We supply parts to clinics that fit young children who lack an arm from above the elbow. For ages three to five we need a friction arm with a passive hand: the child sets it with the sound hand, and it stays there.

1. Volume is 800 a year. The left hand comes first, but elbow and forearm must serve either side.
2. The elbow bends from straight to at least 120 degrees. The upper arm turns both ways, and the hand a quarter turn each way.
3. The elbow holds a level forearm with a 0.2 kg toy in the palm. With the hand empty, 15 N at the palm must be enough to move elbow or upper arm.
4. The fitter sets elbow and upper-arm resistance separately, with common keys. The elbow's setting may fall by a fifth at most over 10,000 movements.
5. Loads: 30 N at the wrist against either end of the elbow's travel; 30 N on the palm; a 100 N pull when the child is led by the hand.
6. At most 65 mm wide at the elbow, to pass a sleeve; at most 28 mm from elbow axis to the top of the socket connection; at most 320 g without socket.
7. Sockets are laminated over a 43.5 mm diameter, with a wall of up to 2 mm. The wrist connection is 34 mm, and hands screw on by M12 x 1.5. Clinics must be able to shorten the forearm by at least 35 mm.
8. Nothing outside the elbow may nip fingers. The arm meets sweat, washing and -5 to 50 °C.
9. Leave a way through the elbow for two thin electrode leads, for a later powered hand.
10. Works cost is at most 180 euros complete, and tooling at most 40,000 euros.

We are a small orthopaedic parts maker with machining, woodworking, printing and moulding of plastics, foam and rubber. Regular suppliers do casting, forging, sheet and wire work, stamping, heat treatment, plating and standard hardware.

The designer's answer:

**Small forces, long levers**

I put the wrist face 168 mm from the elbow axis. With the hand on, the middle of the palm is then about 220 mm out and the fingertips about 283. The toy asks 0.2 × 9.81 × 0.22 = 0.43 N m. Hand and forearm add about 0.25, so the elbow must hold 0.7 N m.

The child's push sets the upper limit. If the clinic cuts 40 mm off, the palm is 0.18 m out, and 15 N gives 2.7 N m, of which the arm's weight takes 0.25. I aim at about 2 N m for both joints, adjustable downward.

The hard loads are larger. 30 N at the wrist puts 30 × 0.168 = 5 N m on the elbow's stops. 30 N across the palm of a straight arm tries to tip the upper-arm joint with 30 × 0.23 = 6.9 N m.

**The elbow's brake**

The simplest brake is a screw that pulls both ears of the forearm against the elbow. But the ears are plastic tongues. The clamp force would bend them, and their creep would come straight off the friction.

I clamp inside them instead. An 8 mm axle has a flange that presses one friction washer. On the other side a keyed steel washer presses the second. An M4 screw in the axle's end pushes a steel sleeve through the near ear onto disc springs, so the ears carry no clamp force.

Two dry phenolic laminate faces at a friction of 0.3 and a mean radius of 6.7 mm need 510 N: 2 × 0.3 × 510 × 0.0067 = 2 N m. Four opposed springs of 16 × 8.2 × 0.7 are squeezed by 4 × (1.15 − 0.87) = 1.1 mm. Two would be squeezed by 0.56, and would go slack before the washers had used their 0.8 mm of wear. The elbow body still lies in the clamp path, so two struts run through it from side to side.

**Getting 5 N m into a plastic ear**

The axle turns with the forearm. A 10 mm square directly in the 3.4 mm ear would see an edge pressure of about 5040 / (4 × ½ × 5 × 3.4 × 3.3) = 45 MPa. In warm, damp polyamide that soon becomes play. So a 1.5 mm strip of hard stainless is pressed on the square and runs 34 mm forward into a wedge-shaped seat in the ear. There the pressure is about 10 MPa by my estimate. A countersunk M5 screw draws the strip 0.08 mm into the wedge, so it sits without play and without glue.

Stops outside the elbow would be easy to make, but they close on fingers. Mine are inside the ball: a 45 degree sector pinned to the axle meets ribs in the body at 0 and 135 degrees. At a radius of 14.5 mm the stop force is 5040 / 14.5 = 350 N, on 35 mm², or 10 MPa. The axle is 420 steel, hardened and ground, because its flange is a dry friction face and its journals run in acetal bushes.

**The upper-arm joint in 28 mm**

The socket's ring sits between two acetal washers, on a spigot of the body. A disc presses from above. Springs on top of the disc would be easy to reach. But from the dish floor at 21.5 mm, a seat of 0.5, six springs at 0.67 and 3.3 for a sunk M6 head come to 29.3 mm, which is over the limit and faces the child's stump.

So I hollow the spigot and hang the springs below its roof, on a nut that the M6 screw draws up. The ring's top then lies at 24.2 mm. The six springs are squeezed by 2.3 mm and give about 425 N. With acetal at 0.15 on mean radii of 17 and 15.5 mm that is 0.15 × 425 × 0.0325 = 2.1 N m. The nut's shank is 7.3 mm long and seats on the disc, so sizes set the force, not feel. With 7.5 mm the springs would be squeezed by 2.1 mm and give 390 N, too little against tipping once the washers wear. About 2.3 turns out take the friction off.

Two lugs on the body key the disc, with small crush ribs against play. A passage of 3 by 5.6 mm in front of the screw takes electrode leads. Thin skins in disc and cap close it until it is needed.

**A forearm that gets sawn off**

Two glued half shells would be easy to mould, but the clinic's saw would cut across the seam. I mould the forearm in one piece over a long core that draws toward the elbow, so the inside widens all the way. A 34 mm adapter would then sit loose once the wrist is shortened. Three ribs with parallel crests at 34.3 mm therefore run up to 62 mm in from the wrist: 40 to cut and 20 for the adapter.

The adapter is beech, which the clinic can sand and glue. 100 N on its glued face is 100 / (π × 34 × 20) = 0.05 MPa.

Simply tightening the hand on a cork ring won't hold its friction. A quarter turn of M12 x 1.5 moves 0.375 mm, over a third of a 1 mm ring. I put a wave spring of 38 N/mm behind a keyed washer. Squeezed by 2.9 mm it gives 110 N, and a quarter turn changes that by 14 N.

Inside the hand, a moulded base with a palm plate holds the stud and five soft wires. Foam is poured round it, and a silicone cover is stretched on.

**What 800 a year pays for**

Forearm, body, cap and hand base are PA6-GF30. At this volume simple aluminium moulds last long enough, and they keep the tooling money down. Milled aluminium would double the weight of the same body. Flat steel and acetal parts are laser-cut, because a press tool for each would eat the budget. Ring, disc, axle, sleeve and bushes are turned. Springs, screws and the spring pin are bought.

The cover is pressed round a core, not slush-cast, so I can thicken it at the webs between the fingers, where it would tear first. The price is a flash line to buff off by hand.

**Putting it together, and apart**

The spring stack goes into the spigot from below, then come bushes and friction washers. The axle, with its strip pressed on, passes through body and stop sector. The pin and the cap follow. Keyed washer and springs go on in the open, and the whole elbow slides between the ears from the rear. The sleeve, the M5 screw and the M4 screw hold it. Last come washers, ring, disc and M6 screw. Nothing in the elbow is glued, so it comes apart the same way. There are no cables in the passive arm.

**Check against the brief**

- Either side: met for elbow and forearm. A right hand needs its own moulds.
- Movement: met, with 0 to 135 degrees at the elbow and no limit at the upper arm. The hand turns a third of a turn inward to a shoulder. Keeping it on is missed: outward it has no stop and will finally unscrew. A child led by it could then fall, so the wrist needs a stop beyond the quarter turn, fitted once the hand is on. The hand's cup reaches only 2 mm over the adapter's nose, too little for a stop screw. A deeper cup and nose, the screw's hold in beech and the longer lever to the palm have to be worked out.
- Toy: met, 2 N m against 0.7.
- Push: met at the elbow, (2 + 0.25) / 0.18 = 12.5 N on the shortest forearm. The upper arm needs 2.1 / 0.18 = 11.7 N with the elbow square, and 14.8 N at 52 or 128 degrees. Nearer to straight or to full flexion it is missed, because the palm has too little lever; the child must set the elbow nearer to square first. So I ask the buyer whether the 15 N may count from 60 to 120 degrees only, where the most it takes is 2.1 / (0.18 × 0.87) = 13.4 N with the upper arm hanging. With the upper arm level, the arm's weight adds up to 0.25 / 0.18 = 1.4 N. That leaves almost nothing, so the acetal's friction must be measured.
- Separate setting: met, with a T20 and a 4 mm hexagon key. The second is reached from inside the socket.
- Loss of setting: to be tested. I estimate 13% at 2 N m and 16% at 1 N m, partly from creep of the body.
- 30 N at the stops: met, with 10 MPa on the stop faces, where damp PA6-GF30 breaks at roughly 100, and 5040 / 8 = 630 N on each side of the steel pin, which shears at about 2,000 or more.
- 30 N on the palm: met with the M6 screw seated and new washers, not yet shown with worn ones. When new, 425 N × 20 mm = 8.5 N m stands against 6.9, and 0.25 more from the arm's weight when it is level. After 0.3 mm of wear 390 × 2.0 / 2.1 × 0.02 = 7.4 N m is left, where a shank of 7.5 mm would leave about 7.0, just too little. That is only 4% over 6.9 + 0.25, so wear and spring force must be measured. Beyond it the ring tips slightly, until the springs lie flat. Turned out for less friction, the joint tips sooner. Whether lighter settings may tip is for the buyer to say. Against an elbow stop the same push gives 30 × 0.22 = 6.6 N m, or 13 MPa on the stop faces.
- 100 N pull: met at the wrist glue, with 0.05 MPa where even a weak bond to polyamide takes about 1, and at the upper-arm joint, where the seated M6 screw's 425 N keeps the faces shut. The ears and the palm plate are to be tested.
- Width: met, 57 mm over the screw head, and 59 with the ear moved. That leaves the cuff 6 mm for both sides together. Height: met, 24.2 mm.
- Mass: piece by piece it comes to about 285 g, still under 320, but that leaves only 35 for cuff, wrist stop and the shifted ear; to be weighed.
- Interfaces: met for the socket diameter, the wrist and the thread. The 2 mm laminate is missed at the far ear, even with new washers. It reaches 23.75 mm from the middle, and near full flexion it has tenths of a millimetre at most to the far ear. The steel strip's face stands at 23.5 mm, so a laminate that runs down to the ring's lower edge can meet it. Washer wear moves the elbow further that way: wear can take 0.8 mm, creep of the body 0.5 and scatter 0.3. So ear and strip must stand 2 mm further out, where 25.5 − 23.75 = 1.75 mm covers these 1.6. For that the forearm's far side has to be redrawn, with a wall that still takes the rounded rim, and the axle's flange made 4 mm thick. At the near ear the laminate has only about 0.1 mm when new, though wear opens that side. Scatter can use that up, so this ear's inside must be cut back too, and the fit tested.
- Shortening: met, 40 mm.
- Nipping: missed at the crook, and to be tested elsewhere. The stops are inside. Between shell and ball I expect under 1 mm at the bottom, but about 3 mm below the ears, and 5 at the far one once it is moved: too narrow for a finger, though perhaps not for skin. But near full flexion the ears pass close to the socket. A finger can be caught there, so a soft cuff, free to turn on the socket, must cover ears and crook. How it folds there has to be worked out. Its hold against fingers, its drag and its weight have to be tested.
- Sweat, washing and temperature: to be tested, with both settings measured wet and at -5 and 50 °C. The M6 screw is stainless, because a zinc-plated one would rust first. Sweat may still pit the aluminium disc round its head.
- Leads: met. But the upper arm turns without limit, so a powered fitting must add a stop.
- Cost: not costed. Aluminium moulds, laser-cut flats, bought springs and one elbow for both sides serve it. Whether that keeps to 180 euros an arm and 40,000 for tooling has to be worked out from quotes before release.

**Crook and wrist aren't safe yet**

The model below still lacks the cuff, the wrist stop and the shifted ear with its strip. All three hold up release, and both ears must be redrawn before the forearm's mould is cut.

design.py (build123d, millimetres) builds the pieces and their assembly, and ends with product, the parts list, where each made piece names the folder of its shop programs. Its other words: bodies: what moves as one, the first standing still; joins: how the copies of a body hold; joints: a tree, each at 0 in the pose drawn; holds_by: the pair that keeps a setting, or hand, or load; loose: taken away before the rest moves; stops: copies that meet at the end of a range; followers: pushed along until they touch; springs: their two ends; order: each copy with the way it comes from, and how far; show: about six seconds of the product at work; stands: false if it is held, hung or bolted down; mounted: what a wall, door or bench holds; comes_out: pulls right out; in_place: wound, tied or threaded where it sits; carries: the load of its use; yearly: how many are made in a year; spec: the ratings, loads, sizes and flows of such a product; tools: tool points with their payload. Part 1 of 2:

FILE: design.py
"""Child's above-elbow friction arm: elbow with forearm shell, and a passive left hand that lies beside it until it is fitted."""
import functools
import math
from bisect import bisect

from build123d import *


# ---------------------------------------------------------------- pose and ranges
PIVOT_HEIGHT = 25.4
FLEXION = 55.5
FLEXION_MAX = 135
RING_TURN = -20  # the ring's front tick, from the front of the elbow
HAND_PLACE, HAND_YAW, HAND_ROLL = (-34, -61.5, 27.2), -6, 20
DRAFT, LEAD_IN, EDGE_BREAK = 0.55, 0.3, 0.5

# ---------------------------------------------------------------- forearm shell: origin on the elbow axis, wrist toward -X, crook up
FOREARM_LENGTH = 168
ADAPTER_D = 34  # wrist connection 34 mm; the bore has 0.2 of glue gap at its mouth, and more with its draft
GUIDE_RIBS, GUIDE_D, GUIDE_L, GUIDE_W = 3, ADAPTER_D + 0.3, 62, 1.2  # parallel crests centre the adapter with up to 40 cut off the wrist
# x, half width, top, bottom, fullness above and below (2 is an ellipse)
FOREARM_OUTSIDE = [
    (-FOREARM_LENGTH, 19.2, 19.2, 19.2, 2, 2),
    (-140, 19.5, 19.6, 19.5, 2, 2),
    (-115, 20.1, 20.4, 20.1, 2.05, 2),
    (-95, 21.4, 21.6, 21, 2.2, 2),
    (-78, 23.5, 22.8, 22.4, 2.45, 2.05),
    (-60, 25.9, 24, 23.8, 2.8, 2.1),
    (-42, 27.4, 25, 24.8, 3.3, 2.15),
    (-25, 27.9, 25.5, 25.3, 3.5, 2.25),
    (-8, 27.7, 25.5, PIVOT_HEIGHT, 3.6, 2.35),
    (12, 27.4, 25.5, PIVOT_HEIGHT, 3.7, 2.45)]
FOREARM_INSIDE = [  # widens all the way to the elbow, where the long core leaves
    (-FOREARM_LENGTH, *[ADAPTER_D / 2 + 0.1] * 3, 2, 2),
    (-140, 17.4, 17.4, 17.4, 2, 2),
    (-115, 17.7, 17.7, 17.7, 2, 2),
    (-95, 18.3, 18.6, 18, 2.15, 2),
    (-78, 20.1, 20.2, 18.9, 2.5, 2.05),
    (-60, 22.5, 21.7, 20.2, 3.1, 2.1),
    (-42, 23.7, 22.9, 21.2, 4, 2.15),
    (-25, 23.9, 23.5, 21.9, 4.6, 2.25),
    (-8, 24.1, 23.8, 22.3, 4.7, 2.35),
    (12, 24.3, 24.1, 22.5, 4.8, 2.45)]
# the rim of the crook and one ear: x, degrees from the top
RIM = [(-75, 0), (-73.8, 13), (-70.5, 25), (-65, 36), (-57.5, 45), (-48.5, 51), (-38, 55.2), (-26, 59.3), (-13, 64.2), (-2, 68.3), (4.7, 72.5), (8.2, 80),
       (9.5, 90), (8.2, 100), (4.7, 107), (1, 113), (-0.8, 124), (-0.4, 141), (0.4, 160), (0.5, 180)]
RIM_RADIUS, WRIST_EDGE_R = 0.9, 0.5
BALL_SEAT_X, BALL_SEAT_ANGLE, BALL_SEAT_DEPTH = -15, 116, 0.4
EAR_HOLE_D = 10.4
EAR_SCREW_D, EAR_SCREW_L, EAR_SCREW_HEAD_D, EAR_SCREW_HOLE_D, EAR_SCREW_Y = 5, 10, 11.2, 7.2, 27.5  # holds the far ear on the axle's end

# ---------------------------------------------------------------- flexion joint, from the ears inward
FAR, NEAR = 1, -1
STRIP_Y, STRIP_T, STRIP_W = 23.5, 1.5, 12
STRIP_TIP, STRIP_TIP_W, STRIP_TAPER = -34, 1.4, -17
STRIP_HUB_D, STRIP_NECK_R = 18, 3
# the strip lies dry in its seat: the ear screw draws its tip into a wedge, whose flanks carry the torque without play (10 MPa from 30 N at the wrist)
STRIP_DRAW, STRIP_TIP_ROOM, STRIP_SEAT_PLAY, STRIP_FLOOR_GAP = 0.08, 0.6, 0.15, 0.05
STRIP_TIP_TOP = STRIP_W / 2 + STRIP_TIP * math.tan(math.radians(DRAFT))  # its upper edge follows the seat's draft
EAR_FAR = STRIP_Y + STRIP_T + STRIP_FLOOR_GAP - STRIP_TIP * math.tan(math.radians(DRAFT))  # the seat's drafted floor, on the axis
EAR_NEAR, EAR_GAP = 24.4, 0.4  # inner face of the near ear, and the ears' play to the body
AXLE_D, AXLE_PLAY, AXLE_FLANGE_T, AXLE_ROOT_R, AXLE_NOSE = 8, 0.04, 2, 0.8, 0.5  # the flange is the far friction face, the nose leads the flats in
DRIVE_W, DRIVE_R, DRIVE_PRESS = 10, 1, 0.03  # the strip is pressed on this square, so the far friction face has no backlash
AXLE_FLATS, KEY_PLAY = 6.6, 0.02  # they end at the near bush's flange, and key the pressure washer's broached hole
AXLE_TAP_DEPTH, AXLE_DRILL_DEPTH = 10, 12.5  # at both ends
PIVOT_SCREW_D, PIVOT_SCREW_L, PIVOT_SCREW_Y = 4, 10, 26.8
PITCHES = {PIVOT_SCREW_D: 0.7, EAR_SCREW_D: 0.8}
WEAR, BODY_CLOSING, STACK_SCATTER = 0.8, 0.5, 0.3  # of both friction washers together, however they share it; of the body under the clamp, with its creep; of the stack
SLEEVE_TRAVEL = round(WEAR + BODY_CLOSING + STACK_SCATTER, 1)  # left to the screw before the sleeve meets the axle's end
# Four opposed disc springs press both friction washers with 510 N, which slip at 1 N m each; their long stroke follows wear and the body's creep.
# They carry a dry film, so that the pressure washer's play slips at their edges and no reversal works the pivot screw's thread, which stays dry.
DISC_SPRING_D, DISC_SPRING_BORE = 16, 8.2  # DIN 2093
DISC_SPRINGS, DISC_SPRING_T, DISC_SPRING_FITTED = 4, 0.7, 0.87  # free height 1.15
PRESSURE_Y = 18  # the pressure washer's outer face
SLEEVE_D, SLEEVE_Y, SLEEVE_HOLE_D, SLEEVE_FLOOR_T = EAR_HOLE_D - 0.1, PRESSURE_Y + DISC_SPRINGS * DISC_SPRING_FITTED, 4.3, 1.3
SLEEVE_RIM, SLEEVE_RIM_BORE = 0.6, 8.4  # round the screw's head, so that the sleeve still bears in the ear at the end of its travel
AXLE_END_Y, AXLE_FLANGE_Y = PIVOT_SCREW_Y - SLEEVE_FLOOR_T - SLEEVE_TRAVEL, STRIP_Y - AXLE_FLANGE_T
AXLE_LENGTH, DRIVE_TOP = AXLE_FLANGE_Y + AXLE_END_Y, round(EAR_FAR - AXLE_FLANGE_Y - 0.03, 2)  # to both ends from the friction face
SLEEVE_L, SLEEVE_BORE_DEPTH = PIVOT_SCREW_Y + SLEEVE_RIM - SLEEVE_Y, PIVOT_SCREW_Y - SLEEVE_FLOOR_T - SLEEVE_Y
WASHER_D, PRESSURE_T, LINING_T, LINING_BORE = 16, 1.5, 1.5, 10.4
PEGS, PEG_D, PEG_AT, PEG_H, PEG_NOSE = 4, 2.4, 7.6, LINING_T - WEAR, 0.2  # key each friction washer to the body
NOTCH_D = PEG_D - 0.04  # the washer is pushed on dry and without play, and lifts off with a pick
POCKET_D, POCKET_Y = WASHER_D + 0.4, {FAR: AXLE_FLANGE_Y - LINING_T, NEAR: PRESSURE_Y - PRESSURE_T - LINING_T}
FLATS_L = AXLE_END_Y - PRESSURE_Y + PRESSURE_T + SLEEVE_TRAVEL  # the pressure washer follows the whole travel
BORE_D, BUSH_L, BUSH_PRESS, BUSH_NOSE, BUSH_FLANGE_D, BUSH_FLANGE_T = 10, 5, 0.08, 0.6, 11.6, 0.8  # the friction washer shuts the flange in
BUSH_BORE = 8.1  # closes by the press to 8.02
FLANGE_SEAT_D, FLANGE_SEAT_DEPTH = BUSH_FLANGE_D + 0.2, BUSH_FLANGE_T + 0.1
# both stops lie inside the ball: a sector on the axle meets ribs in the body's equator, on 35 mm2 at a radius of 14.5, or 10 MPa from 30 N at the wrist
LEVER_W, LEVER_R, LEVER_HUB_D, LEVER_ROOT_R, LEVER_ARC = 8, 18, 14, 2.2, 180 - FLEXION_MAX  # width, reach, hub, root, degrees between its faces
LEVER_TURN = 90 + LEVER_ARC / 2  # its middle about the axle, from the ear's tip downward
# the pin lies along the forearm: with the arm straight and the cap off, a 2.9 punch through the spring nut drives it out
PIN_D, PIN_L, PIN_WALL, PIN_SLOT, PIN_ANGLE = 3, LEVER_HUB_D, 0.6, 0.4, LEVER_TURN - 180  # spring pin ISO 8752, from the lever's middle

# ---------------------------------------------------------------- elbow body and cap: origin on the elbow axis, Z up the upper arm, front toward -X
DECK_Z = 10
DECK_T, CAP_T = 2.5, 2.2
BALL_ANGLES = (0, 12, 26, 42, 56, 68, 79, 90)  # from the front to the side
BALL_ROWS = {  # height: radius at each of these angles
    0: (22, 21.7, 21.1, 21.4, 22.4, 22.7, 22.1, 21.8),
    3.3: (21.8, 21.4, 20.7, 21.1, 21.8, 21.9, 21.5, 21.2),
    6.6: (21.5, 21.3, 20.9, 21, 21.2, 21.1, 21, 20.9),
    DECK_Z: (21.5,) * 8}
STRIP_GAP = WEAR + STACK_SCATTER + 0.2  # the far boss moves toward the strip as its friction washer wears
BOSS_R, BOSS_END = 9.7, {FAR: STRIP_Y - STRIP_GAP, NEAR: EAR_NEAR - EAR_GAP}
BLEND_Y, BLEND_R, BLEND_ANGLE, BLEND_RUN = {FAR: 22.1, NEAR: 22.7}, 4, 40, 4  # each boss flares into the ball
ROOM_R, TUBE_R = 18.2, 7.3
CHEEK_Y = {side: y - 2.6 for side, y in POCKET_Y.items()}
TUBE_END = {side: y - FLANGE_SEAT_DEPTH - BUSH_L for side, y in POCKET_Y.items()}
RIB_T, STRUT_X = 2.4, 12.8  # two struts take the clamp force from side to side, and with two ribs behind each the stop lever
BRACE_X, BRACE_Y = 6.4, {FAR: 14.6, NEAR: 11.8}  # a brace at 45 degrees leads from each side of a bush's seat into a strut
CORING_Y, CORING_L, CORING_W, CORING_DEPTH = 16.4, 9.6, 2.4, 3.2  # over the far bush
HAUNCH_W, HAUNCH_ANGLES, HAUNCH_DEPTH = 1.3, (36, 70), 5.2  # two curved slots core out the haunches over the near bush
SEAM_GAP, SEAM_STEP = 0.15, 0.1
# two screws under the turntable's friction washer hold the cap, whose posts stand in seats of the body
POSTS, POST_D, POST_PILOT, POST_PLAY, POST_BOSS_D = ((-14, 9.3), (14, -9.3)), 4.6, 1, 0.1, 7.4
CAP_SCREW_D, CAP_SCREW_L, CAP_SCREW_Z, CAP_SCREW_HEAD_D = 2.2, 9.5, 3.2, 4.2
CAP_SCREW_HOLE_D, CAP_SCREW_PILOT_D, CAP_SCREW_PILOT_DEPTH = 2.4, 1.8, 9
SPIGOT_D, SPIGOT_TOP, ROOF_Z = 26.9, 17.5, 15.4  # hollow from below, with a roof that the turntable's springs push on
WELL_D, WELL_W, ROOF_HOLE_D, ROOT_R = 22.6, 17.6, 8.4, 0.5  # the two flat sides of its hollow key the spring nut
LUG_R, LUG_W, LUG_ANGLE, LUG_ARC, LUG_CORNER_R, LUG_TOP, LUG_SLOPE = 11.1, 4.2, 62, 52, 1.3, 23.2, 16
CRUSH_D, CRUSH_TOP, CRUSH = 1.4, 20.6, 0.04  # a rib at each end of a lug is this tight in the disc's slot, so that the key has no play
LEAD_WAY_R, LEAD_WAY_ANGLE, LEAD_WAY_W, LEAD_WAY_L = 9.65, 180, 3, 5.6  # passage for the electrode leads of a powered fitting
LEAD_OUT_Y, LEAD_OUT_W, LEAD_OUT_H, LEAD_OUT_SKIN = -9.5, 4.4, 8, 1  # their knock-out in the cap

# ---------------------------------------------------------------- upper-arm rotation, heights from the elbow axis
RING_D, RING_BOTTOM, RING_TOP = 43.5, 10.4, 24.2  # socket connection 43.5 mm
RING_CHAMFER = 0.3
RING_GROOVES = ((14.4, 3, 1.6), (19.6, 2, 1.1))  # middle, width, depth
RING_MOUTH_D = 35.2
RING_BORE_D, RING_RECESS_D = 27.1, 40.6
KNURL_TEETH, KNURL_ROW, KNURL_DEPTH = 96, 0.7, 0.45  # diamond knurl: teeth in a row, rows apart, depth
TICK_W, TICK_ANGLES = 0.6, (90, 180, 270)
THRUST_D, THRUST_BORE, THRUST_T = 40, 27.4, 1  # the friction washer under the ring
SLIDE_D, SLIDE_BORE, SLIDE_T = 34.6, 27.4, 1
DISC_D, DISC_BOTTOM, DISH_FLOOR, DISH_FLAT_D, DISC_RIM_W = 34.7, 18.2, 21.5, 12.6, 0.6
DISC_HOLE_D, SLOT_PLAY = 6.6, 0.1
KNOCKOUT_AT, KNOCKOUT_D, KNOCKOUT_DEPTH = Vector(LEAD_WAY_R + 0.5, 0, DISC_BOTTOM).rotate(Axis.Z, LEAD_WAY_ANGLE), 4.5, 2.7
SHOULDER_Z = DISC_BOTTOM - SLIDE_T
# Six opposed disc springs under the roof pull the disc down by the screw. They are squeezed by 2.3 and give 425 N through both acetal washers,
# which together slip at 2.1 N m and keep the ring from tipping to 8.5 N m; 0.3 of wear leaves 7.4. They lie flat after 0.4 more.
TURN_SPRINGS, TURN_SPRING_T, TURN_SPRING_FITTED = 6, 0.6, 2 / 3  # DIN 2093 B 16, free height 1.05
SPRING_SEAT_D, SPRING_SEAT_T = 16.4, 0.5
# The nut's shank seats on the disc, so the screw is locked at 2 N m of key torque and sets the height; 2.3 turns out take the friction off.
# The flange has 4 degrees of play in the body, so that the nut goes with the disc and no reversal works the thread.
SPRING_NUT_D, SPRING_NUT_FLANGE, SPRING_NUT_FLANGE_T, SPRING_NUT_CORNER_R = 8, (SPRING_SEAT_D, WELL_W - 0.3), 1.4, 2.5
STACK_Z = ROOF_Z - SPRING_SEAT_T - TURN_SPRINGS * TURN_SPRING_FITTED  # the flange's upper face
SPRING_NUT_L, SPRING_NUT_CHAMFER = DISC_BOTTOM - STACK_Z, 0.15  # from there
TURN_SCREW_D, TURN_SCREW_PITCH, TURN_SCREW_L, TURN_SCREW_HEAD_D = 6, 1, 12, 12

# ---------------------------------------------------------------- hand: origin in the wrist, fingers toward -X, thumb toward +Y, back up
CUFF_END, CUFF_SLANT = 96, 0.04
SKIN = 1.1  # the cover's wall in the cuff and the fingers
HAND_EXTRA, HAND_EXTRA_X, HAND_EXTRA_RUN = 0.2, (5, -40), 12  # it is thicker by this between wrist and knuckles
WEB_RELIEF, WEB_REACH = 0.7, 8  # the core is relieved round each web, where a glove starts to tear: 1.25 to 2.4 of wall
NAIL_RISE, CREASE_DEPTH, CREASE_W = 0.4, 0.25, 0.5
# x, y on the little finger's side and on the thumb's, z of the palm and of the back, fullness
HAND_ROWS = [
    (112, -20, 20, -20, 20, 2),
    (100, -25, 25.5, -25, 24.5, 2),
    (88, -27.5, 27.7, -27.3, 26.5, 2),
    (68, -25.8, 25.8, -25.4, 25, 2),
    (44, -22.5, 22.5, -22.4, 22, 2),
    (22, -19.4, 19.3, -19.4, 19.4, 2),
    (5, -18.5, 18.5, -18.2, 18, 2),
    (-8, -19.3, 19.5, -18, 15.8, 2.1),
    (-18, -21.7, 23.5, -17, 13.7, 2.3),
    (-28, -23.3, 26, -13.5, 12, 2.5)]
HAND_ANGLES = (0, 22, 41, 53, 63, 73, 82, 91, 100, 110, 120, 131, 147, 172, 208, 238, 250, 259, 267, 274, 282, 290, 299, 309, 321, 338)  # of the skin's lines round each row
# from the knuckle over the web and both joints to the tip: x, y, z, half width, half height
DIGITS = {
    "little": [(-37.5, -17.8, -1.5, 5.8, 7.8), (-46, -19.2, -3, 4.9, 5.8), (-54, -20, -5.5, 4.8, 4.9), (-58.5, -20.6, -8.5, 4.4, 4.5),
               (-62.5, -21.4, -12, 4.2, 4.2), (-66.5, -22.1, -16.5, 4, 3.8), (-69, -22.7, -20.5, 0, 0)],
    "ring": [(-40, -7.1, 1.5, 5.6, 8.5), (-50.5, -8, 0.5, 5.1, 6.2), (-61.5, -9.3, -3.5, 5, 5.2), (-68.5, -10.1, -7.5, 4.7, 4.7),
             (-74.5, -11, -13, 4.5, 4.4), (-78, -11.9, -20.5, 4.2, 3.9), (-79.5, -12.3, -25, 0, 0)],
    "middle": [(-41.5, 3.9, 2.5, 5.8, 8.8), (-54.5, 3.1, 1.5, 5.3, 6.5), (-68.5, 2.9, -3, 5.5, 5.6), (-75.5, 2.8, -7.5, 5.2, 5.1),
               (-80.5, 2.4, -13.5, 5.2, 4.8), (-84.5, 1.9, -21.5, 4.8, 4.2), (-86, 1.6, -26.5, 0, 0)],
    "index": [(-41, 16.1, 1.7, 6.8, 7.7), (-54.5, 15.8, 0, 5.9, 6.5), (-67, 16.3, -4, 5.7, 5.7), (-73.5, 16, -8, 5.4, 5.2),
              (-78, 15.9, -13, 5.3, 4.9), (-81, 15.4, -20, 4.8, 4.3), (-82.5, 15, -25, 0, 0)],
    "thumb": [(-24, 20, -11, 0, 0), (-37, 22.7, -14.6, 6.6, 6.6), (-44, 22.8, -16, 5.9, 5.9), (-51, 23.5, -16.5, 5.9, 5.7),
              (-57.5, 23.4, -17, 5.2, 5), (-64, 24, -17.5, 4.6, 4.3), (-69, 24.6, -18, 0, 0)]}
THUMB_WEB, THUMB_KNUCKLE, KNUCKLE_VALLEY = 4, (-1.5, 2.6, 1.3), 0.6
THENAR = (0, 0, 0, 0.45, 0.12, 0.1, 0.05, 0.2)  # how far the palm's skin is drawn toward the thumb
BASE_X, BASE_D, BASE_FLANGE_T, BASE_HUB_D, BASE_HUB_L = 17, 34, 2.5, 18, 13.5
FOAM_END = BASE_X - BASE_FLANGE_T
PALM_T, PALM_FRONT, PALM_CORNER_R = 4, -28, 2  # the plate that carries palm and wires
PALM_OUTLINE = [(BASE_X - 1, 12), (-4, 13), (PALM_FRONT, 13), (PALM_FRONT, -18.5), (-20, -18.5), (-4, -12), (BASE_X - 1, -12)]
PALM_RIB_T, PALM_SPINE_H, PALM_RIDGE_X, PALM_RIDGE_H, PALM_RIDGE_SPAN = 2.4, 8.5, -22, 5.5, (-15, 11)  # the spine stiffens it, the ridge keys the foam
PALM_WINDOWS, PALM_WINDOW_D = ((-3, -7), (-11, -9), (-14, 5)), 5  # the foam runs through these
WIRE_D, WIRE_BEND_R, WIRE_LOOP_R, WIRE_HOOK_R = 1.2, 6, 1.5, 2  # a hairpin in each digit, with both ends hooked in the plate
WIRE_ROOTS = {"little": (-14.5, 1.2), "ring": (-6.5, 1.2), "middle": (1.5, 1.2), "index": (9.3, -1.2)}  # y in the plate, and the hook's offset
WIRE_ROOT_X, WIRE_HOOK_L, WIRE_LEVEL_X = -18, 2.5, PALM_FRONT - 4
THUMB_WIRE_ROOT = [(0, 6.5, 0), (-5, 6.5, 0), (-15.5, 17, 0), (-26, 20, -11)]
STUD_D, STUD_PITCH, STUD_OUT, STUD_ROOT_L, STUD_HEAD_T = 12, 1.5, 20, 11, 4  # hand stud M12 x 1.5; a groove behind its head anchors the root
STUD_COLLAR, STUD_RELIEF_D, STUD_RELIEF_W, STUD_CHAMFER = 1.5, 9.7, 3, 1.1
# The wrist's brake: a wave spring in the base's cup presses a keyed steel washer on a thin ring of rubber-bound cork on the adapter.
# The spring is squeezed by 2.9 and gives 110 N: 0.9 N m with the thread, within an eighth over a quarter turn each way.
WRIST_SPRING_D, WRIST_SPRING_BORE, WRIST_SPRING_FREE, WRIST_SPRING_FITTED = 30, 24, 7.6, 4.7
WRIST_WASHER_BORE, WRIST_WASHER_T, WRIST_TABS, WRIST_TAB_W, WRIST_TAB_PLAY = 23, 1, 3, 4, 0.2
WRIST_RING_D, WRIST_RING_BORE, WRIST_RING_T = WRIST_SPRING_D, 16.2, 1
WRIST_GAP = WRIST_SPRING_FITTED + WRIST_WASHER_T + WRIST_RING_T  # from the cup's floor to the adapter's nose
WRIST_STOP = 0.5  # a third of a turn further in, the cup's rim meets the adapter's collar as a hard shoulder
ADAPTER_NOSE_H = 2.5  # carries the friction ring into the cup, which is so deep that the washer is still keyed when its spring is free
CUP_H, CUP_BORE, CUP_NOTCH_DEPTH = WRIST_GAP + ADAPTER_NOSE_H - WRIST_STOP, WRIST_SPRING_D + 0.6, 5
ADAPTER_PLUG_L, ADAPTER_COLLAR_D, ADAPTER_COLLAR_T, ADAPTER_BORE, ADAPTER_CHAMFER = 20, 37, 3, 16, 1  # the collar rests on the forearm's cut face
ADAPTER_L = ADAPTER_NOSE_H + ADAPTER_COLLAR_T + ADAPTER_PLUG_L
ADAPTER_GROOVES, ADAPTER_GROOVE_W, ADAPTER_GROOVE_DEPTH = (11.5, 18.5), 2, 0.6
NUT_D, NUT_L, NUT_FLANGE_D, NUT_FLANGE_T, NUT_PROUD = ADAPTER_BORE - 0.1, 14, 20, 2, 0.8  # its nose centres the friction ring
NUT_SEAT_D, NUT_SEAT_DEPTH = NUT_FLANGE_D + 0.5, ADAPTER_L + NUT_PROUD - NUT_L + NUT_FLANGE_T


# ---------------------------------------------------------------- sculpted surfaces
def row_at(rows, x):
    """The row at x, on curves that pass through the given rows and never overshoot them."""
    rates = [[(v - u) / (b[0] - a[0]) for u, v in zip(a, b)] for a, b in zip(rows, rows[1:])]
    slopes = [rates[0], *([2 * p * q / (p + q) if p * q > 0 else 0 for p, q in zip(a, b)] for a, b in zip(rates, rates[1:])), rates[-1]]
    k = min(max(bisect([r[0] for r in rows], x) - 1, 0), len(rows) - 2)
    h = rows[k + 1][0] - rows[k][0]
    t = (x - rows[k][0]) / h
    return [(1 + 2 * t) * (1 - t) ** 2 * a + t * (1 - t) ** 2 * h * p + t * t * (3 - 2 * t) * b + t * t * (t - 1) * h * q
            for a, b, p, q in zip(rows[k], rows[k + 1], slopes[k], slopes[k + 1])]


def wall_point(row, angle, grow=0):
    """The point of a forearm section at an angle from its top."""
    x, half, top, bottom, n_top, n_bottom = row
    s, c = math.sin(math.radians(angle)), math.cos(math.radians(angle))
    high, n = (top, n_top) if c > 0 else (bottom, n_bottom)
    r = (abs(s / (half + grow)) ** n + abs(c / (high + grow)) ** n) ** (-1 / n)
    return Vector(x, r * s, r * c)


def forearm_loft(rows, x0, x1, grow=0):
    steps = round((x1 - x0) / 9)
    sections = [[wall_point(row_at(rows, x0 + (x1 - x0) * k / steps), a, grow) for a in range(180, 540, 15)] for k in range(steps + 1)]
    return Solid.make_loft([Wire([Edge.make_spline(s, periodic=True, parameters=list(range(len(s) + 1)))]) for s in sections])


def rim_surface():
    """A band square to the wall, all round the crook, the ears and the rear edge."""
    middles, normals = [], []
    for x, angle in [*((x, -a) for x, a in RIM[:0:-1]), *RIM[:-1]]:
        row = row_at(FOREARM_OUTSIDE, x)
        middles.append(wall_point(row, angle, -1.5))
        normals.append((wall_point(row, angle + 1) - wall_point(row, angle - 1)).cross(Vector(-1, 0, 0)).normalized())
    run = [0]
    for p, q in zip(middles, middles[1:] + middles[:1]):
        run.append(run[-1] + (q - p).length)
    return Face.make_surface_from_curves(*(Edge.make_spline([p + n * d for p, n in zip(middles, normals)], periodic=True, parameters=run) for d in (-4.5, 4.5)))


def ball_outline(z, inset=0):
    """The elbow body's section at a height, from one side round to it again."""
    quarter = list(zip(BALL_ANGLES, BALL_ROWS[z]))
    half = [(-a, r) for a, r in quarter[:0:-1]] + quarter[:-1]
    points = [Vector(r - inset, 0, z).rotate(Axis.Z, a + turn) for turn in (0, 180) for a, r in half]
    return Edge.make_spline(points, periodic=True, parameters=[a + turn for turn in (0, 180) for a, _ in half] + [270])


def digit_frames(rows):
    """A plane at each row of a finger: Z toward the tip, Y toward its back."""
    frames = []
    for k, row in enumerate(rows[:-1]):
        ahead = Vector(rows[k + 1][:3]) - Vector(rows[max(k - 1, 0)][:3])
        frames.append(Plane(row[:3], Vector(0, 0, 1).cross(ahead), ahead))
    return frames


def digit_rings(rows):
    return [[frame.from_local_coords((row[3] * math.cos(k * math.pi / 4), row[4] * math.sin(k * math.pi / 4))) for k in range(8)] for frame, row in zip(digit_frames(rows), rows)]


@functools.cache
def hand_net():
    """Points on the hand's skin and the four-sided fields between them: rings along cuff and palm, which branch into the digits."""
    points, fields = [], []

    def ring(new):
        points.extend(new)
        return list(range(len(points) - len(new), len(points)))

    def band(a, b, leave_open=()):
        fields.extend((a[j - 1], b[j - 1], b[j], a[j]) for j in range(len(a)) if j not in leave_open)

    def close(last, tip):
        end, = ring([Vector(tip)])
        fields.extend((last[j - 2], end, last[j], last[j - 1]) for j in range(0, len(last), 2))

    def digit(root, rings, tip):
        for next_ring in map(ring, rings):
            band(root, next_ring)
            root = next_ring
        close(root, tip[:3])

    palm = []
    for x, y0, y1, z0, z1, n in HAND_ROWS:
        ways = [(math.cos(math.radians(a)), math.sin(math.radians(a))) for a in HAND_ANGLES]
        ways = [(c / (r := (abs(c) ** n + abs(s) ** n) ** (1 / n)), s / r) for c, s in ways]
        palm.append(ring([Vector(x, (y0 + y1 - (y1 - y0) * c) / 2, (z0 + z1 + (z1 - z0) * s) / 2) for c, s in ways]))
    *fingers, thumb = [digit_rings(rows) for rows in DIGITS.values()]
    for a, b in zip(fingers, fingers[1:]):
        for j, k, crest in ((3, 1, 2), (5, 7, 6)):  # a shallow valley between two knuckles
            dip = Vector(0, 0, KNUCKLE_VALLEY if crest == 6 else -KNUCKLE_VALLEY)
            a[0][j], b[0][k] = ((p[0][crest] * 2 + q[0][crest]) / 3 + dip for p, q in ((a, b), (b, a)))
        for j, k in ((3, 1), (4, 0), (5, 7)):  # a web ends square between its fingers
            a[1][j].X = b[1][k].X = (a[1][j].X + b[1][k].X) / 2
    for rings in list(zip(*fingers))[:2]:
        palm.append(ring([rings[0][0], *(p for r in rings for p in r[1:4]), rings[-1][4], *(p for r in rings[::-1] for p in r[5:])]))
    wrist = len(HAND_ROWS) - 3
    for k, (a, b) in enumerate(zip(palm, palm[1:])):
        band(a, b, (14, 15) if k in (wrist, wrist + 1) else ())
    web = palm[-1]
    flanks = [web[0], *ring([p for a, b in zip(fingers, fingers[1:]) for p in (a[1][4], b[1][0])]), web[13]]
    roots = [[flanks[2 * i], *web[3 * i + 1:3 * i + 4], flanks[2 * i + 1], *web[23 - 3 * i:26 - 3 * i]] for i in range(4)]
    for a, b in zip(roots, roots[1:]):
        fields.extend(((a[3], a[4], b[0], b[1]), (a[4], a[5], b[7], b[0])))
    for root, finger, rows in zip(roots, fingers, DIGITS.values()):
        digit(root, [[p + (q - p) * 0.25 for p, q in zip(finger[1], finger[2])], *finger[2:]], rows[-1])
    a, b, c = palm[wrist:wrist + 3]
    root = [c[15], c[14], c[13], b[13], a[13], a[14], a[15], b[15]]
    for v, toward, share in zip(root, thumb[1], THENAR):
        points[v] += (toward - points[v]) * share
    points[b[13]] += THUMB_KNUCKLE
    for j in (13, 14, 15):  # the web between thumb and index finger
        points[c[j]] = (points[palm[-2][j]] + thumb[1][15 - j]) / 2 + Vector(THUMB_WEB, 0, 0)
    digit(root, thumb[1:], DIGITS["thumb"][-1])
    close(palm[0][::-1], (HAND_ROWS[0][0] + 15, 0, 0))  # beyond the cuff's trimmed edge
    return points, fields


def skin_patches(net):
    """The 4 x 4 poles of one smooth patch for each field of a control net."""
    fields = hand_net()[1]
    around = {}
    for f in fields:
        for k in range(4):
            around.setdefault(f[k], []).append((f, k))
    inner = {(f, k): (net[v] * len(meeting) + (net[f[k - 1]] + net[f[k - 3]]) * 2 + net[f[k - 2]]) / (len(meeting) + 5) for v, meeting in around.items() for f, k in meeting}

    def pole(v, toward=None):
        near = [inner[f, k] for f, k in around[v] if toward in (None, f[k - 1], f[k - 3])]
        return sum(near[1:], near[0]) / len(near)

    return {f: [[pole(a), pole(a, d), pole(d, a), pole(d)], [pole(a, b), inner[f, 0], inner[f, 3], pole(d, c)],
                [pole(b, a), inner[f, 1], inner[f, 2], pole(c, d)], [pole(b), pole(b, c), pole(c, b), pole(c)]] for f in fields for a, b, c, d in [f]}


def skin_corners(net):
    """Where the skin of a control net passes each of its points, and its outward normal there."""
    places, normals = {}, {}
    for field, p in skin_patches(net).items():
        for v, (i, j, di, dj) in zip(field, ((0, 0, 1, 1), (3, 0, -1, 1), (3, 3, -1, -1), (0, 3, 1, -1))):
            places[v] = p[i][j]
            normals[v] = normals.get(v, Vector()) + (p[i][j + dj] - p[i][j]).cross(p[i + di][j] - p[i][j]).normalized() * (di * dj)
    return places, {v: n.normalized() for v, n in normals.items()}


def lining_point(place, normal):
    """The point of the cover's inside that lies under a point of its skin."""
    *fingers, thumb = ([Vector(row[:3]) for row in rows] for rows in DIGITS.values())
    webs = [*((a[1] + b[1]) / 2 for a, b in zip(fingers, fingers[1:])), (fingers[-1][0] + thumb[1]) / 2 + Vector(THUMB_WEB, 0, 0)]
    start, end = HAND_EXTRA_X
    hand, web = (min(max(share, 0), 1) for share in (min(start - place.X, place.X - end) / HAND_EXTRA_RUN, 2 - 2 * min((place - w).length for w in webs) / WEB_REACH))
    return place - normal * (SKIN + HAND_EXTRA * hand + WEB_RELIEF * web) + Vector(WEB_RELIEF * web, 0, 0)


@functools.cache
def skin_net(inset):
    """The control net of the hand's outer skin, or of the one that lies inset inside it; an inset of SKIN gives the cover's inside."""
    net = skin_net(0) if inset else hand_net()[0]
    wanted = dict(enumerate(net))
    if inset:
        places, normals = skin_corners(net)
        wanted = {v: lining_point(p, normals[v]) if inset == SKIN else p - normals[v] * inset for v, p in places.items()}
    for _ in range(4 if inset else 1):
        places, _ = skin_corners(net)
        net = [p + wanted[v] - places[v] if v in places else p for v, p in enumerate(net)]
    return net


@functools.cache
def hand_form(inset=0, end=CUFF_END):
    """Hand and cuff as one smooth solid, from the fingertips to x = end."""
    skin = Shell([Face.make_bezier_surface(p) for p in skin_patches(skin_net(inset)).values()])
    return Solid(skin).split(Plane((end, 0, 0), z_dir=(1, -CUFF_SLANT * (end >= CUFF_END), 0)), keep=Keep.BOTTOM)


def wire_legs(name):
    """Both legs of a digit's hairpin, from the palm plate along the digit's middle to its end joint; the tip stays soft."""
    knuckle, web, middle_joint, shaft, end_joint, _, _ = (Vector(row[:3]) for row in DIGITS[name])
    shaft.Y = end_joint.Y = (shaft.Y + 2 * end_joint.Y) / 3  # the loop lies square across the digit
    if name == "thumb":
        line = [*map(Vector, THUMB_WIRE_ROOT), web, shaft, end_joint]
    else:
        (y, hook), rise = WIRE_ROOTS[name], (knuckle + web) / 2
        line = [Vector(WIRE_ROOT_X, y + hook), Vector(WIRE_ROOT_X - WIRE_HOOK_L, y), Vector(WIRE_LEVEL_X, y), Vector(rise.X, rise.Y), middle_joint, shaft, end_joint]
    return [[p + Vector(0, side * WIRE_LOOP_R) for p in line] for side in (1, -1)]


def wire_radii(leg):
    return [WIRE_HOOK_R, *[WIRE_BEND_R] * (len(leg) - 3)]


# ---------------------------------------------------------------- shared sketches
def double_d(play):
    """The section of the axle's near end; the flats lie along X."""
    with BuildSketch() as section:
        Circle((AXLE_D + play) / 2)
        Rectangle(2 * AXLE_D, AXLE_FLATS + play, mode=Mode.INTERSECT)
    return section.sketch


def strip_outline():
    half = STRIP_W / 2
    with BuildSketch() as outline:
        Polygon((0, half), (STRIP_TIP, STRIP_TIP_TOP), (STRIP_TIP, STRIP_TIP_TOP - STRIP_TIP_W), (STRIP_TAPER, -half), (0, -half), align=None)
        Circle(STRIP_HUB_D / 2)
        fillet(outline.vertices().filter_by_position(Axis.X, -STRIP_HUB_D / 2, -1), STRIP_NECK_R)
        fillet(outline.vertices().group_by(Axis.X)[0], 0.6)
        fillet(outline.vertices().filter_by_position(Axis.X, STRIP_TAPER - 1, STRIP_TAPER + 1), 6)
    return outline.sketch


def strip_seat():
    """A wedge for the strip's tip; behind it the seat has play, and widens toward the rear."""
    half, hub, step = STRIP_W / 2 + STRIP_SEAT_PLAY, STRIP_HUB_D / 2 + STRIP_SEAT_PLAY, STRIP_TAPER + 3
    tip, run = STRIP_TIP - STRIP_TIP_ROOM, (STRIP_TAPER - STRIP_TIP) / (STRIP_TIP_TOP - STRIP_TIP_W + STRIP_W / 2)
    upper = [(x, STRIP_W / 2 + x * math.tan(math.radians(DRAFT))) for x in (step + 1, tip)]
    lower = [(tip, STRIP_TIP_TOP - STRIP_TIP_W + (STRIP_TIP_ROOM + STRIP_DRAW) / run), (STRIP_TAPER + STRIP_DRAW + STRIP_SEAT_PLAY * run, -half)]
    mouth = [(-hub / 4, hub + 0.02), (hub + 3, hub + 0.15)]
    with BuildSketch() as seat:
        offset(strip_outline(), STRIP_SEAT_PLAY)
        split(bisect_by=Plane.YZ.offset(step))
        Polygon(*upper, *lower, (-hub, -half - 0.1), *((x, -z) for x, z in mouth), *mouth[::-1], (-hub, half + 0.25), align=None)
    return seat.sketch


def lever_outline():
    """A hub and a sector along +X, whose flanks are the two stop faces."""
    corners = [Vector(LEVER_R, 0).rotate(Axis.Z, way * LEVER_ARC / 2) for way in (-1, 1)]
    with BuildSketch() as outline:
        with BuildLine():
            Polyline(corners[1], (0, 0), corners[0])
            RadiusArc(*corners, -LEVER_R)
        make_face()
        Circle(LEVER_HUB_D / 2)
        fillet(outline.vertices().filter_by_position(Axis.X, 1, LEVER_HUB_D / 2), LEVER_ROOT_R)
        fillet(outline.vertices().sort_by(Axis.X)[-2:], EDGE_BREAK)
    return outline.sketch


def lug_outline(grow=0):
    """One of the two arcs that key the clamp disc, across +X."""
    with BuildSketch() as outline:
        with BuildLine():
            arcs = [CenterArc((0, 0), LUG_R + way * LUG_W / 2, -LUG_ARC / 2, LUG_ARC) for way in (1, -1)]
            for end in (0, 1):
                Line(arcs[0] @ end, arcs[1] @ end)
        make_face()
        fillet(outline.vertices(), LUG_CORNER_R)
        if grow:
            offset(amount=grow)
    return outline.sketch


def lug_arcs(grow=0):
    return [Rot(0, 0, 180 + side * LUG_ANGLE) * lug_outline(grow).face() for side in (1, -1)]


def spring_nut_flange():
    with BuildSketch() as flange:
        RectangleRounded(*SPRING_NUT_FLANGE, SPRING_NUT_CORNER_R)
    return flange.sketch


def disc_spring(thickness, height):
    """DIN 2093, squeezed to this height; its outer edge stands on z = 0."""
    with BuildPart() as spring:
        with BuildSketch(Plane.XZ):
            Polygon((DISC_SPRING_D / 2, 0), (DISC_SPRING_D / 2, thickness), (DISC_SPRING_BORE / 2, height), (DISC_SPRING_BORE / 2, height - thickness), align=None)
        revolve(axis=Axis.Z)
    return spring.part


def flat_ring(outside, bore, thickness):
    with BuildPart() as washer:
        with BuildSketch():
            Circle(outside / 2)
            Circle(bore / 2, mode=Mode.SUBTRACT)
        extrude(amount=thickness)
    return washer.part


def countersunk_screw(d, length, head_d, rim, key):
    r, head = d / 2, head_d / 2
    with BuildPart() as screw:
        with BuildSketch(Plane.XZ):
            Polygon((0, 0), (0, -length), (r - 0.6, -length), (r, 0.6 - length), (r, r - head - rim), *[(head, -rim)] * bool(rim), (head, 0), align=None)
        revolve(axis=Axis.Z)
        with BuildSketch():
            RegularPolygon(key / 2, 6, major_radius=False, rotation=10)
        extrude(amount=-0.6 * key, mode=Mode.SUBTRACT)
    return screw.part


def ear_plane(side, y):
    """A plane square to the elbow axis on one side; its X is the product's X and its Z points outward."""
    return Plane((0, side * y, 0), (1, 0, 0), (0, side, 0))


def seat_plane(side, y):
    """The floor of a seat inside an ear, drafted toward the elbow; its Y is the product's Z."""
    along = Vector(1, 0, 0).rotate(Axis.Z, side * DRAFT)
    return Plane((0, side * y, 0), along, along.cross(Vector(0, 0, 1)))


# ---------------------------------------------------------------- forearm
def make_forearm_shell(ear_holes=True):
    with BuildPart() as shell:
        add(forearm_loft(FOREARM_OUTSIDE, -FOREARM_LENGTH, 12))
        add(forearm_loft(FOREARM_INSIDE, -FOREARM_LENGTH - 1, 13), mode=Mode.SUBTRACT)
        split(bisect_by=rim_surface(), keep=Keep.BOTTOM)
        # the floor is sunk where the ball turns in it
        for x, start in ((BALL_SEAT_X, BALL_SEAT_ANGLE + 1), (3, BALL_SEAT_ANGLE)):
            floor = [wall_point(row_at(FOREARM_INSIDE, x), 180 + (180 - start) * k / 5, BALL_SEAT_DEPTH) for k in range(-5, 6)]
            with BuildSketch(Plane.YZ.offset(x)):
                with BuildLine():
                    curve = Spline([(p.Y, p.Z) for p in floor])
                    Polyline(curve @ 1, (0, 0), curve @ 0)
                make_face()
        loft(ruled=True, mode=Mode.SUBTRACT)
        # each ear is cleared for the body's boss
        clear = BOSS_R + EAR_GAP
        for side, y in ((NEAR, EAR_NEAR), (FAR, STRIP_Y)):
            with BuildSketch(seat_plane(side, y + 0.1)):
                with Locations((clear, 0)):
                    SlotCenterToCenter(2 * clear, 2 * clear)
            extrude(amount=3, dir=(0, -side, 0), mode=Mode.SUBTRACT)
        rim = shell.faces().filter_by(lambda f: f.bounding_box().min.X > RIM[0][0] - 1).sort_by(lambda f: f.bounding_box().size.X)[-1]
        fillet(rim.edges().sort_by(SortBy.LENGTH)[-2:], RIM_RADIUS)
        chamfer(shell.faces().sort_by(Axis.X)[0].inner_wires()[0].edges(), LEAD_IN)
        fillet(shell.faces().sort_by(Axis.X)[0].outer_wire().edges(), WRIST_EDGE_R)
        # the far ear has a tapered seat, into which the torque strip slides from the rear
        with BuildSketch(seat_plane(FAR, EAR_FAR)):
            add(strip_seat())
        extrude(amount=4, mode=Mode.SUBTRACT)
        # ribs that centre the wrist adapter; they rise out of the drafted bore
        crest, foot = GUIDE_D / 2, GUIDE_D / 2 + 1.2
        for k in range(GUIDE_RIBS):
            for x, half in ((2 - FOREARM_LENGTH, GUIDE_W), (GUIDE_L - FOREARM_LENGTH, GUIDE_W / 2)):
                with BuildSketch(Plane.YZ.offset(x)):
                    Polygon((-half, crest), (half, crest), (half + 1, foot), (-half - 1, foot), align=None, rotation=360 * k / GUIDE_RIBS)
            loft(ruled=True)
        if ear_holes:
            with BuildSketch(ear_plane(NEAR, 0)):
                Circle(EAR_HOLE_D / 2)
            extrude(amount=30, mode=Mode.SUBTRACT)
            with Locations(ear_plane(FAR, EAR_SCREW_Y)):
                CounterSinkHole(EAR_SCREW_HOLE_D / 2, EAR_SCREW_HEAD_D / 2, 5, counter_sink_angle=90)
    return shell.part


def make_torque_strip(under=DRIVE_PRESS):
    with BuildPart() as strip:
        with BuildSketch():
            add(strip_outline())
            RectangleRounded(DRIVE_W - under, DRIVE_W - under, DRIVE_R, mode=Mode.SUBTRACT)
        extrude(amount=STRIP_T)
    return strip.part


def tapped_hole(d, z, inward):
    """The profile of a blind tapped hole in an end of the axle, from its mouth to the drill's point."""
    core = (d - PITCHES[d]) / 2
    steps = ((d / 2, AXLE_TAP_DEPTH), (core, AXLE_TAP_DEPTH), (core, AXLE_DRILL_DEPTH), (0, AXLE_DRILL_DEPTH + core / math.tan(math.radians(70))))
    return [(r, z + inward * depth) for r, depth in steps]


AXLE_MOUTH_D = EAR_SCREW_HEAD_D - 2 * (EAR_SCREW_Y - AXLE_FLANGE_Y - DRIVE_TOP)  # the ear screw's head seats in it, steel on steel
PIN_WAY = Vector(1, 0, 0).rotate(Axis.Z, LEVER_TURN - PIN_ANGLE)  # in the axle

def make_axle():
    """Along Z, the flange's friction face at z = 0 and the shank toward -Z."""
    r, flange = (AXLE_D - AXLE_PLAY) / 2, WASHER_D / 2
    with BuildPart() as axle:
        with BuildSketch(Plane.XZ) as profile:
            Polygon((0, -AXLE_LENGTH), (r - AXLE_NOSE, -AXLE_LENGTH), (r, AXLE_NOSE - AXLE_LENGTH), (r, 0), (flange - LEAD_IN, 0), (flange, LEAD_IN),
                    (flange, AXLE_FLANGE_T), (0, AXLE_FLANGE_T), align=None)
            fillet(profile.vertices().sort_by_distance((r, 0))[0], AXLE_ROOT_R)
        revolve(axis=Axis.Z)
        with BuildSketch(Plane.XY.offset(AXLE_FLANGE_T)):
            RectangleRounded(DRIVE_W, DRIVE_W, DRIVE_R)
        extrude(amount=DRIVE_TOP - AXLE_FLANGE_T)
        chamfer(axle.edges().group_by(Axis.Z)[-1], LEAD_IN)
        with BuildSketch(Plane.XZ):
            Polygon((0, -AXLE_LENGTH), (PIVOT_SCREW_D / 2, -AXLE_LENGTH), *tapped_hole(PIVOT_SCREW_D, -AXLE_LENGTH, 1), align=None)
            Polygon((0, DRIVE_TOP), (AXLE_MOUTH_D / 2, DRIVE_TOP), (EAR_SCREW_D / 2, DRIVE_TOP - (AXLE_MOUTH_D - EAR_SCREW_D) / 2), *tapped_hole(EAR_SCREW_D, DRIVE_TOP, -1), align=None)
        revolve(axis=Axis.Z, mode=Mode.SUBTRACT)
        with BuildSketch(Plane.XY.offset(-AXLE_LENGTH)):
            with GridLocations(0, AXLE_FLATS + 2, 1, 2):
                Rectangle(AXLE_D, 2)
        extrude(amount=FLATS_L, mode=Mode.SUBTRACT)
        with Locations(Plane((0, 0, -AXLE_FLANGE_Y), z_dir=PIN_WAY)):
            Cylinder(PIN_D / 2, 2 * AXLE_D, mode=Mode.SUBTRACT)
    return axle.part


def make_stop_lever():
    with BuildPart() as lever:
        with BuildSketch():
            add(lever_outline())
            Circle(AXLE_D / 2, mode=Mode.SUBTRACT)
        extrude(amount=LEVER_W / 2, both=True)
        chamfer(lever.edges().filter_by(GeomType.CIRCLE).filter_by(lambda e: e.is_closed), LEAD_IN)
        Cylinder(PIN_D / 2, 2 * LEVER_R, rotation=(90, 90 + PIN_ANGLE, 0), mode=Mode.SUBTRACT)
    return lever.part


def make_stop_pin():
    with BuildPart() as pin:
        Cylinder(PIN_D / 2, PIN_L)
        chamfer(pin.edges().filter_by(GeomType.CIRCLE), LEAD_IN)
        Cylinder(PIN_D / 2 - PIN_WALL, PIN_L, mode=Mode.SUBTRACT)
        Box(PIN_D, PIN_SLOT, PIN_L, align=(Align.MIN, Align.CENTER, Align.CENTER), mode=Mode.SUBTRACT)
    return pin.part


def make_thrust_sleeve():
    with BuildPart() as sleeve:
        Cylinder(SLEEVE_D / 2, SLEEVE_L, align=(Align.CENTER, Align.CENTER, Align.MIN))
        chamfer(sleeve.edges().sort_by(Axis.Z)[0], LEAD_IN)
        with Locations(Plane(origin=(0, 0, 0), z_dir=(0, 0, -1))):
            CounterBoreHole(SLEEVE_HOLE_D / 2, AXLE_D / 2, SLEEVE_BORE_DEPTH)
        with Locations((0, 0, SLEEVE_L)):
            Hole(SLEEVE_RIM_BORE / 2, SLEEVE_RIM)
    return sleeve.part


def make_pressure_washer(play=KEY_PLAY):
    with BuildPart() as washer:
        with BuildSketch():
            Circle(WASHER_D / 2)
            add(double_d(play), mode=Mode.SUBTRACT)
        extrude(amount=PRESSURE_T)
    return washer.part


def make_flexion_friction_washer():
    with BuildPart() as washer:
        with BuildSketch():
            Circle(WASHER_D / 2)
            Circle(LINING_BORE / 2, mode=Mode.SUBTRACT)
            with PolarLocations(PEG_AT + 1, PEGS):
                SlotCenterToCenter(2, NOTCH_D, mode=Mode.SUBTRACT)
        extrude(amount=LINING_T)
    return washer.part


def make_flexion_disc_spring():
    return disc_spring(DISC_SPRING_T, DISC_SPRING_FITTED)


def make_bush():
    """The flange stands on z = 0, the shank points to -Z."""
    r, bore = (BORE_D + BUSH_PRESS) / 2, BUSH_BORE / 2
    with BuildPart() as bush:
        with BuildSketch(Plane.XZ):
            Polygon((bore, -BUSH_L), (r - LEAD_IN, -BUSH_L), (r, BUSH_NOSE - BUSH_L), (r, 0), (BUSH_FLANGE_D / 2, 0), (BUSH_FLANGE_D / 2, BUSH_FLANGE_T),
                    (bore + LEAD_IN, BUSH_FLANGE_T), (bore, BUSH_FLANGE_T - LEAD_IN), align=None)
        revolve(axis=Axis.Z)
    return bush.part


def make_pivot_screw():
    r, head, high = PIVOT_SCREW_D / 2, 3.8, 2.2
    with BuildPart() as screw:
        with BuildSketch(Plane.XZ):
            with BuildLine():
                Polyline((2.1, high), (0, high), (0, -PIVOT_SCREW_L), (r - 0.5, -PIVOT_SCREW_L), (r, 0.5 - PIVOT_SCREW_L), (r, 0), (head, 0), (head, 0.35))
                RadiusArc((head, 0.35), (2.1, high), -4.2)
            make_face()
        revolve(axis=Axis.Z)
        with BuildSketch(Plane.XY.offset(high)):  # six-lobed socket T20
            Circle(1.93)
            with PolarLocations(2.1, 6):
                Circle(0.72, mode=Mode.SUBTRACT)
        extrude(amount=-1.5, mode=Mode.SUBTRACT)
    return screw.part


def make_ear_screw():
    return countersunk_screw(EAR_SCREW_D, EAR_SCREW_L, EAR_SCREW_HEAD_D, rim=0, key=3)


# ---------------------------------------------------------------- elbow
def elbow_room():
    """The hollow under the deck, which leaves standing: the webs of the bushes' seats, the cheeks, two braced struts, the stops' ribs and the bosses of the cap's screws."""
    high = DECK_Z - DECK_T
    with BuildPart() as room:
        Cone(ROOM_R, ROOM_R - 0.3, high, align=(Align.CENTER, Align.CENTER, Align.MIN))
        standing = [(0, side * (y[side] + 6), 2 * r, 12) for side in (FAR, NEAR) for r, y in ((TUBE_R, TUBE_END), (BOSS_R, CHEEK_Y))]
        standing += [(x, 0, RIB_T - 0.2, 2 * ROOM_R) for x in (STRUT_X, -STRUT_X)]
        standing += [(way * (STRUT_X + 6), side * (LEVER_W - RIB_T) / 2, 12, RIB_T) for way in (1, -1) for side in (FAR, NEAR)]
        for x, y, length, width in standing:
            with BuildSketch():
                with Locations((x, y)):
                    Rectangle(length, width)
            extrude(amount=high, taper=-1, mode=Mode.SUBTRACT)
        for way, side in ((way, side) for way in (1, -1) for side in (FAR, NEAR)):
            with BuildSketch():
                SlotArc(Edge.make_line((way * BRACE_X, side * BRACE_Y[side]), (way * STRUT_X, side * (BRACE_Y[side] - STRUT_X + BRACE_X))), RIB_T - 0.4)
            extrude(amount=high, dir=(0, 0, 1), taper=-1, mode=Mode.SUBTRACT)
        with Locations(*POSTS):
            Cone(POST_BOSS_D / 2, POST_BOSS_D / 2 + 0.15, high, align=(Align.CENTER, Align.CENTER, Align.MIN), mode=Mode.SUBTRACT)
    return room.part


def spring_well():
    """The spigot's hollow, from its roof down through the deck."""
    with BuildPart() as well:
        with BuildSketch(Plane.XY.offset(ROOF_Z)):
            Circle(WELL_D / 2)
            Rectangle(2 * WELL_D, WELL_W, mode=Mode.INTERSECT)
        extrude(amount=ROOF_Z - DECK_Z + DECK_T, dir=(0, 0, -1), taper=-DRAFT)
        fillet(well.edges().group_by(Axis.Z)[-1], ROOT_R)
    return well.part


def boss_blends(low, high):
    """The flare at the root of both bosses, between two heights."""
    with BuildPart() as blends:
        for side, y in BLEND_Y.items():
            with BuildSketch():
                with BuildLine():
                    arc = JernArc((BOSS_R - 0.02, side * y), (0, -side), BLEND_R, side * BLEND_ANGLE)
                    run = Line(arc @ 1, arc @ 1 + arc % 1 * BLEND_RUN)
                    Polyline(run @ 1, (0, (run @ 1).Y), (0, side * y), arc @ 0)
                make_face()
            revolve(axis=Axis.Y)
        with Locations((0, 0, (low + high) / 2)):
            Box(2 * ROOM_R, 2 * EAR_NEAR, high - low, mode=Mode.INTERSECT)
    return blends.part


def haunch_cores():
    with BuildPart() as cores:
        with BuildSketch(ear_plane(NEAR, POCKET_Y[NEAR])):
            SlotArc(Edge.make_circle((POCKET_D - HAUNCH_W) / 2 - 0.1, start_angle=HAUNCH_ANGLES[0], end_angle=HAUNCH_ANGLES[1]), HAUNCH_W)
            mirror(about=Plane.YZ)
        extrude(amount=-HAUNCH_DEPTH, taper=1)
    return cores.part


def make_elbow_body(bore_d=BORE_D):
    with BuildPart() as body:
        add(Solid.make_loft([Wire([ball_outline(z)]) for z in BALL_ROWS]))
        add(boss_blends(0, DECK_Z))
        add(elbow_room(), mode=Mode.SUBTRACT)
        # on each side a seat for the bush, and a boss toward the ear
        with BuildSketch():
            for side, end in BOSS_END.items():
                tube, cheek = TUBE_END[side], CHEEK_Y[side]
                corners = ((0, tube + 0.15), (TUBE_R - 0.1, tube + 0.05), (TUBE_R - 0.1, cheek), (BOSS_R, cheek + 0.2), (BOSS_R, end), (0, end))
                Polygon(*[(x, side * y) for x, y in corners[::side]], align=None)
        revolve(axis=Axis.Y)
        # the deck is cored out over the far bush
        with BuildSketch(Plane.XY.offset(DECK_Z)):
            with Locations((0, CORING_Y)):
                RectangleRounded(CORING_L, CORING_W, 0.8)
        extrude(amount=CORING_DEPTH, dir=(0, 0, -1), taper=2, mode=Mode.SUBTRACT)
        # the cap's screws go in from the deck, and its posts from below
        for post in POSTS:
            with BuildSketch(Plane.XY.offset(CAP_SCREW_Z)):
                with Locations(post):
                    Circle(CAP_SCREW_HEAD_D / 2 + 0.2)
            extrude(amount=DECK_Z - CAP_SCREW_Z, taper=-DRAFT, mode=Mode.SUBTRACT)
            with Locations(Plane(post, z_dir=(0, 0, -1))):
                CounterBoreHole(CAP_SCREW_HOLE_D / 2, (POST_D + POST_PLAY) / 2, POST_PILOT, CAP_SCREW_Z)
        # spigot for the ring, with the well for the turntable's springs
        top = SPIGOT_D / 2 - (SPIGOT_TOP - DECK_Z) * math.tan(math.radians(DRAFT))
        with BuildSketch(Plane.XZ):
            Polygon((0, DECK_Z), (SPIGOT_D / 2, DECK_Z), (top, SPIGOT_TOP - EDGE_BREAK), (top - EDGE_BREAK, SPIGOT_TOP), (0, SPIGOT_TOP), align=None)
        revolve(axis=Axis.Z)
        add(spring_well(), mode=Mode.SUBTRACT)
        with Locations((0, 0, SPIGOT_TOP)):
            Hole(ROOF_HOLE_D / 2, SPIGOT_TOP - ROOF_Z)
        # lugs that key the disc; their tops slope with its dish
        with BuildPart() as lugs:
            for foot in lug_arcs():
                extrude(Pos(0, 0, SPIGOT_TOP - EDGE_BREAK) * foot, RING_TOP - SPIGOT_TOP + 1, dir=(0, 0, 1), taper=1)
            rise = LUG_R * math.tan(math.radians(LUG_SLOPE))
            with Locations((0, 0, LUG_TOP)):
                Cone(0, 2 * LUG_R, 2 * rise, mode=Mode.SUBTRACT)
            chamfer(lugs.edges().filter_by(lambda e: e.bounding_box().min.Z > DISH_FLOOR), LEAD_IN)
        # a crush rib with a lead-in at each end of both lugs
        for angle, way in ((180 + side * LUG_ANGLE + way * LUG_ARC / 2, way) for side in (1, -1) for way in (1, -1)):
            with Locations(Rot(0, 0, angle) * Pos(LUG_R, way * (SLOT_PLAY + CRUSH - CRUSH_D / 2), CRUSH_TOP)):
                Cylinder(CRUSH_D / 2, CRUSH_TOP - SPIGOT_TOP, align=(Align.CENTER, Align.CENTER, Align.MAX))
                Cone(CRUSH_D / 2, CRUSH_D / 2 - LEAD_IN, 3 * LEAD_IN, align=(Align.CENTER, Align.CENTER, Align.MIN))
        # passage for the leads
        with BuildSketch(Plane.XY.offset(ROOF_Z - ROOT_R)):
            with PolarLocations(LEAD_WAY_R, 1, LEAD_WAY_ANGLE):
                SlotOverall(LEAD_WAY_L, LEAD_WAY_W, rotation=90)
        extrude(amount=SPIGOT_TOP - ROOF_Z + ROOT_R, taper=-DRAFT, mode=Mode.SUBTRACT)
        # a pocket for each friction washer, with its pegs and the seat of the bush
        for side, y in POCKET_Y.items():
            floor = ear_plane(side, y)
            with BuildSketch(floor):
                Circle(POCKET_D / 2)
            extrude(amount=BOSS_END[side] - y, mode=Mode.SUBTRACT)
            for start, high, taper in ((0, PEG_H - PEG_NOSE, 0), (PEG_H - PEG_NOSE, PEG_NOSE, 30)):
                with BuildSketch(floor.offset(start)):
                    with PolarLocations(PEG_AT + 0.2, PEGS):
                        SlotCenterToCenter(0.4, PEG_D)
                extrude(amount=high, taper=taper)
            with BuildSketch(floor):
                Circle(FLANGE_SEAT_D / 2)
            extrude(amount=-FLANGE_SEAT_DEPTH, mode=Mode.SUBTRACT)
        add(haunch_cores(), mode=Mode.SUBTRACT)
        if bore_d:
            Cylinder(bore_d / 2, 2 * EAR_NEAR, rotation=(90, 0, 0), mode=Mode.SUBTRACT)
    return body.part


def half_lens(inset):
    """The lower half of the ball: the equator's rear half, turned about the elbow axis."""
    with BuildPart() as lens:
        with BuildSketch():
            add(Face(Wire([ball_outline(0, inset)])))
            split(bisect_by=Plane.YZ.offset(3))
            Rectangle(6, 30, align=(Align.MIN, Align.CENTER))
        revolve(axis=Axis.Y, revolution_arc=180)
    return lens.part
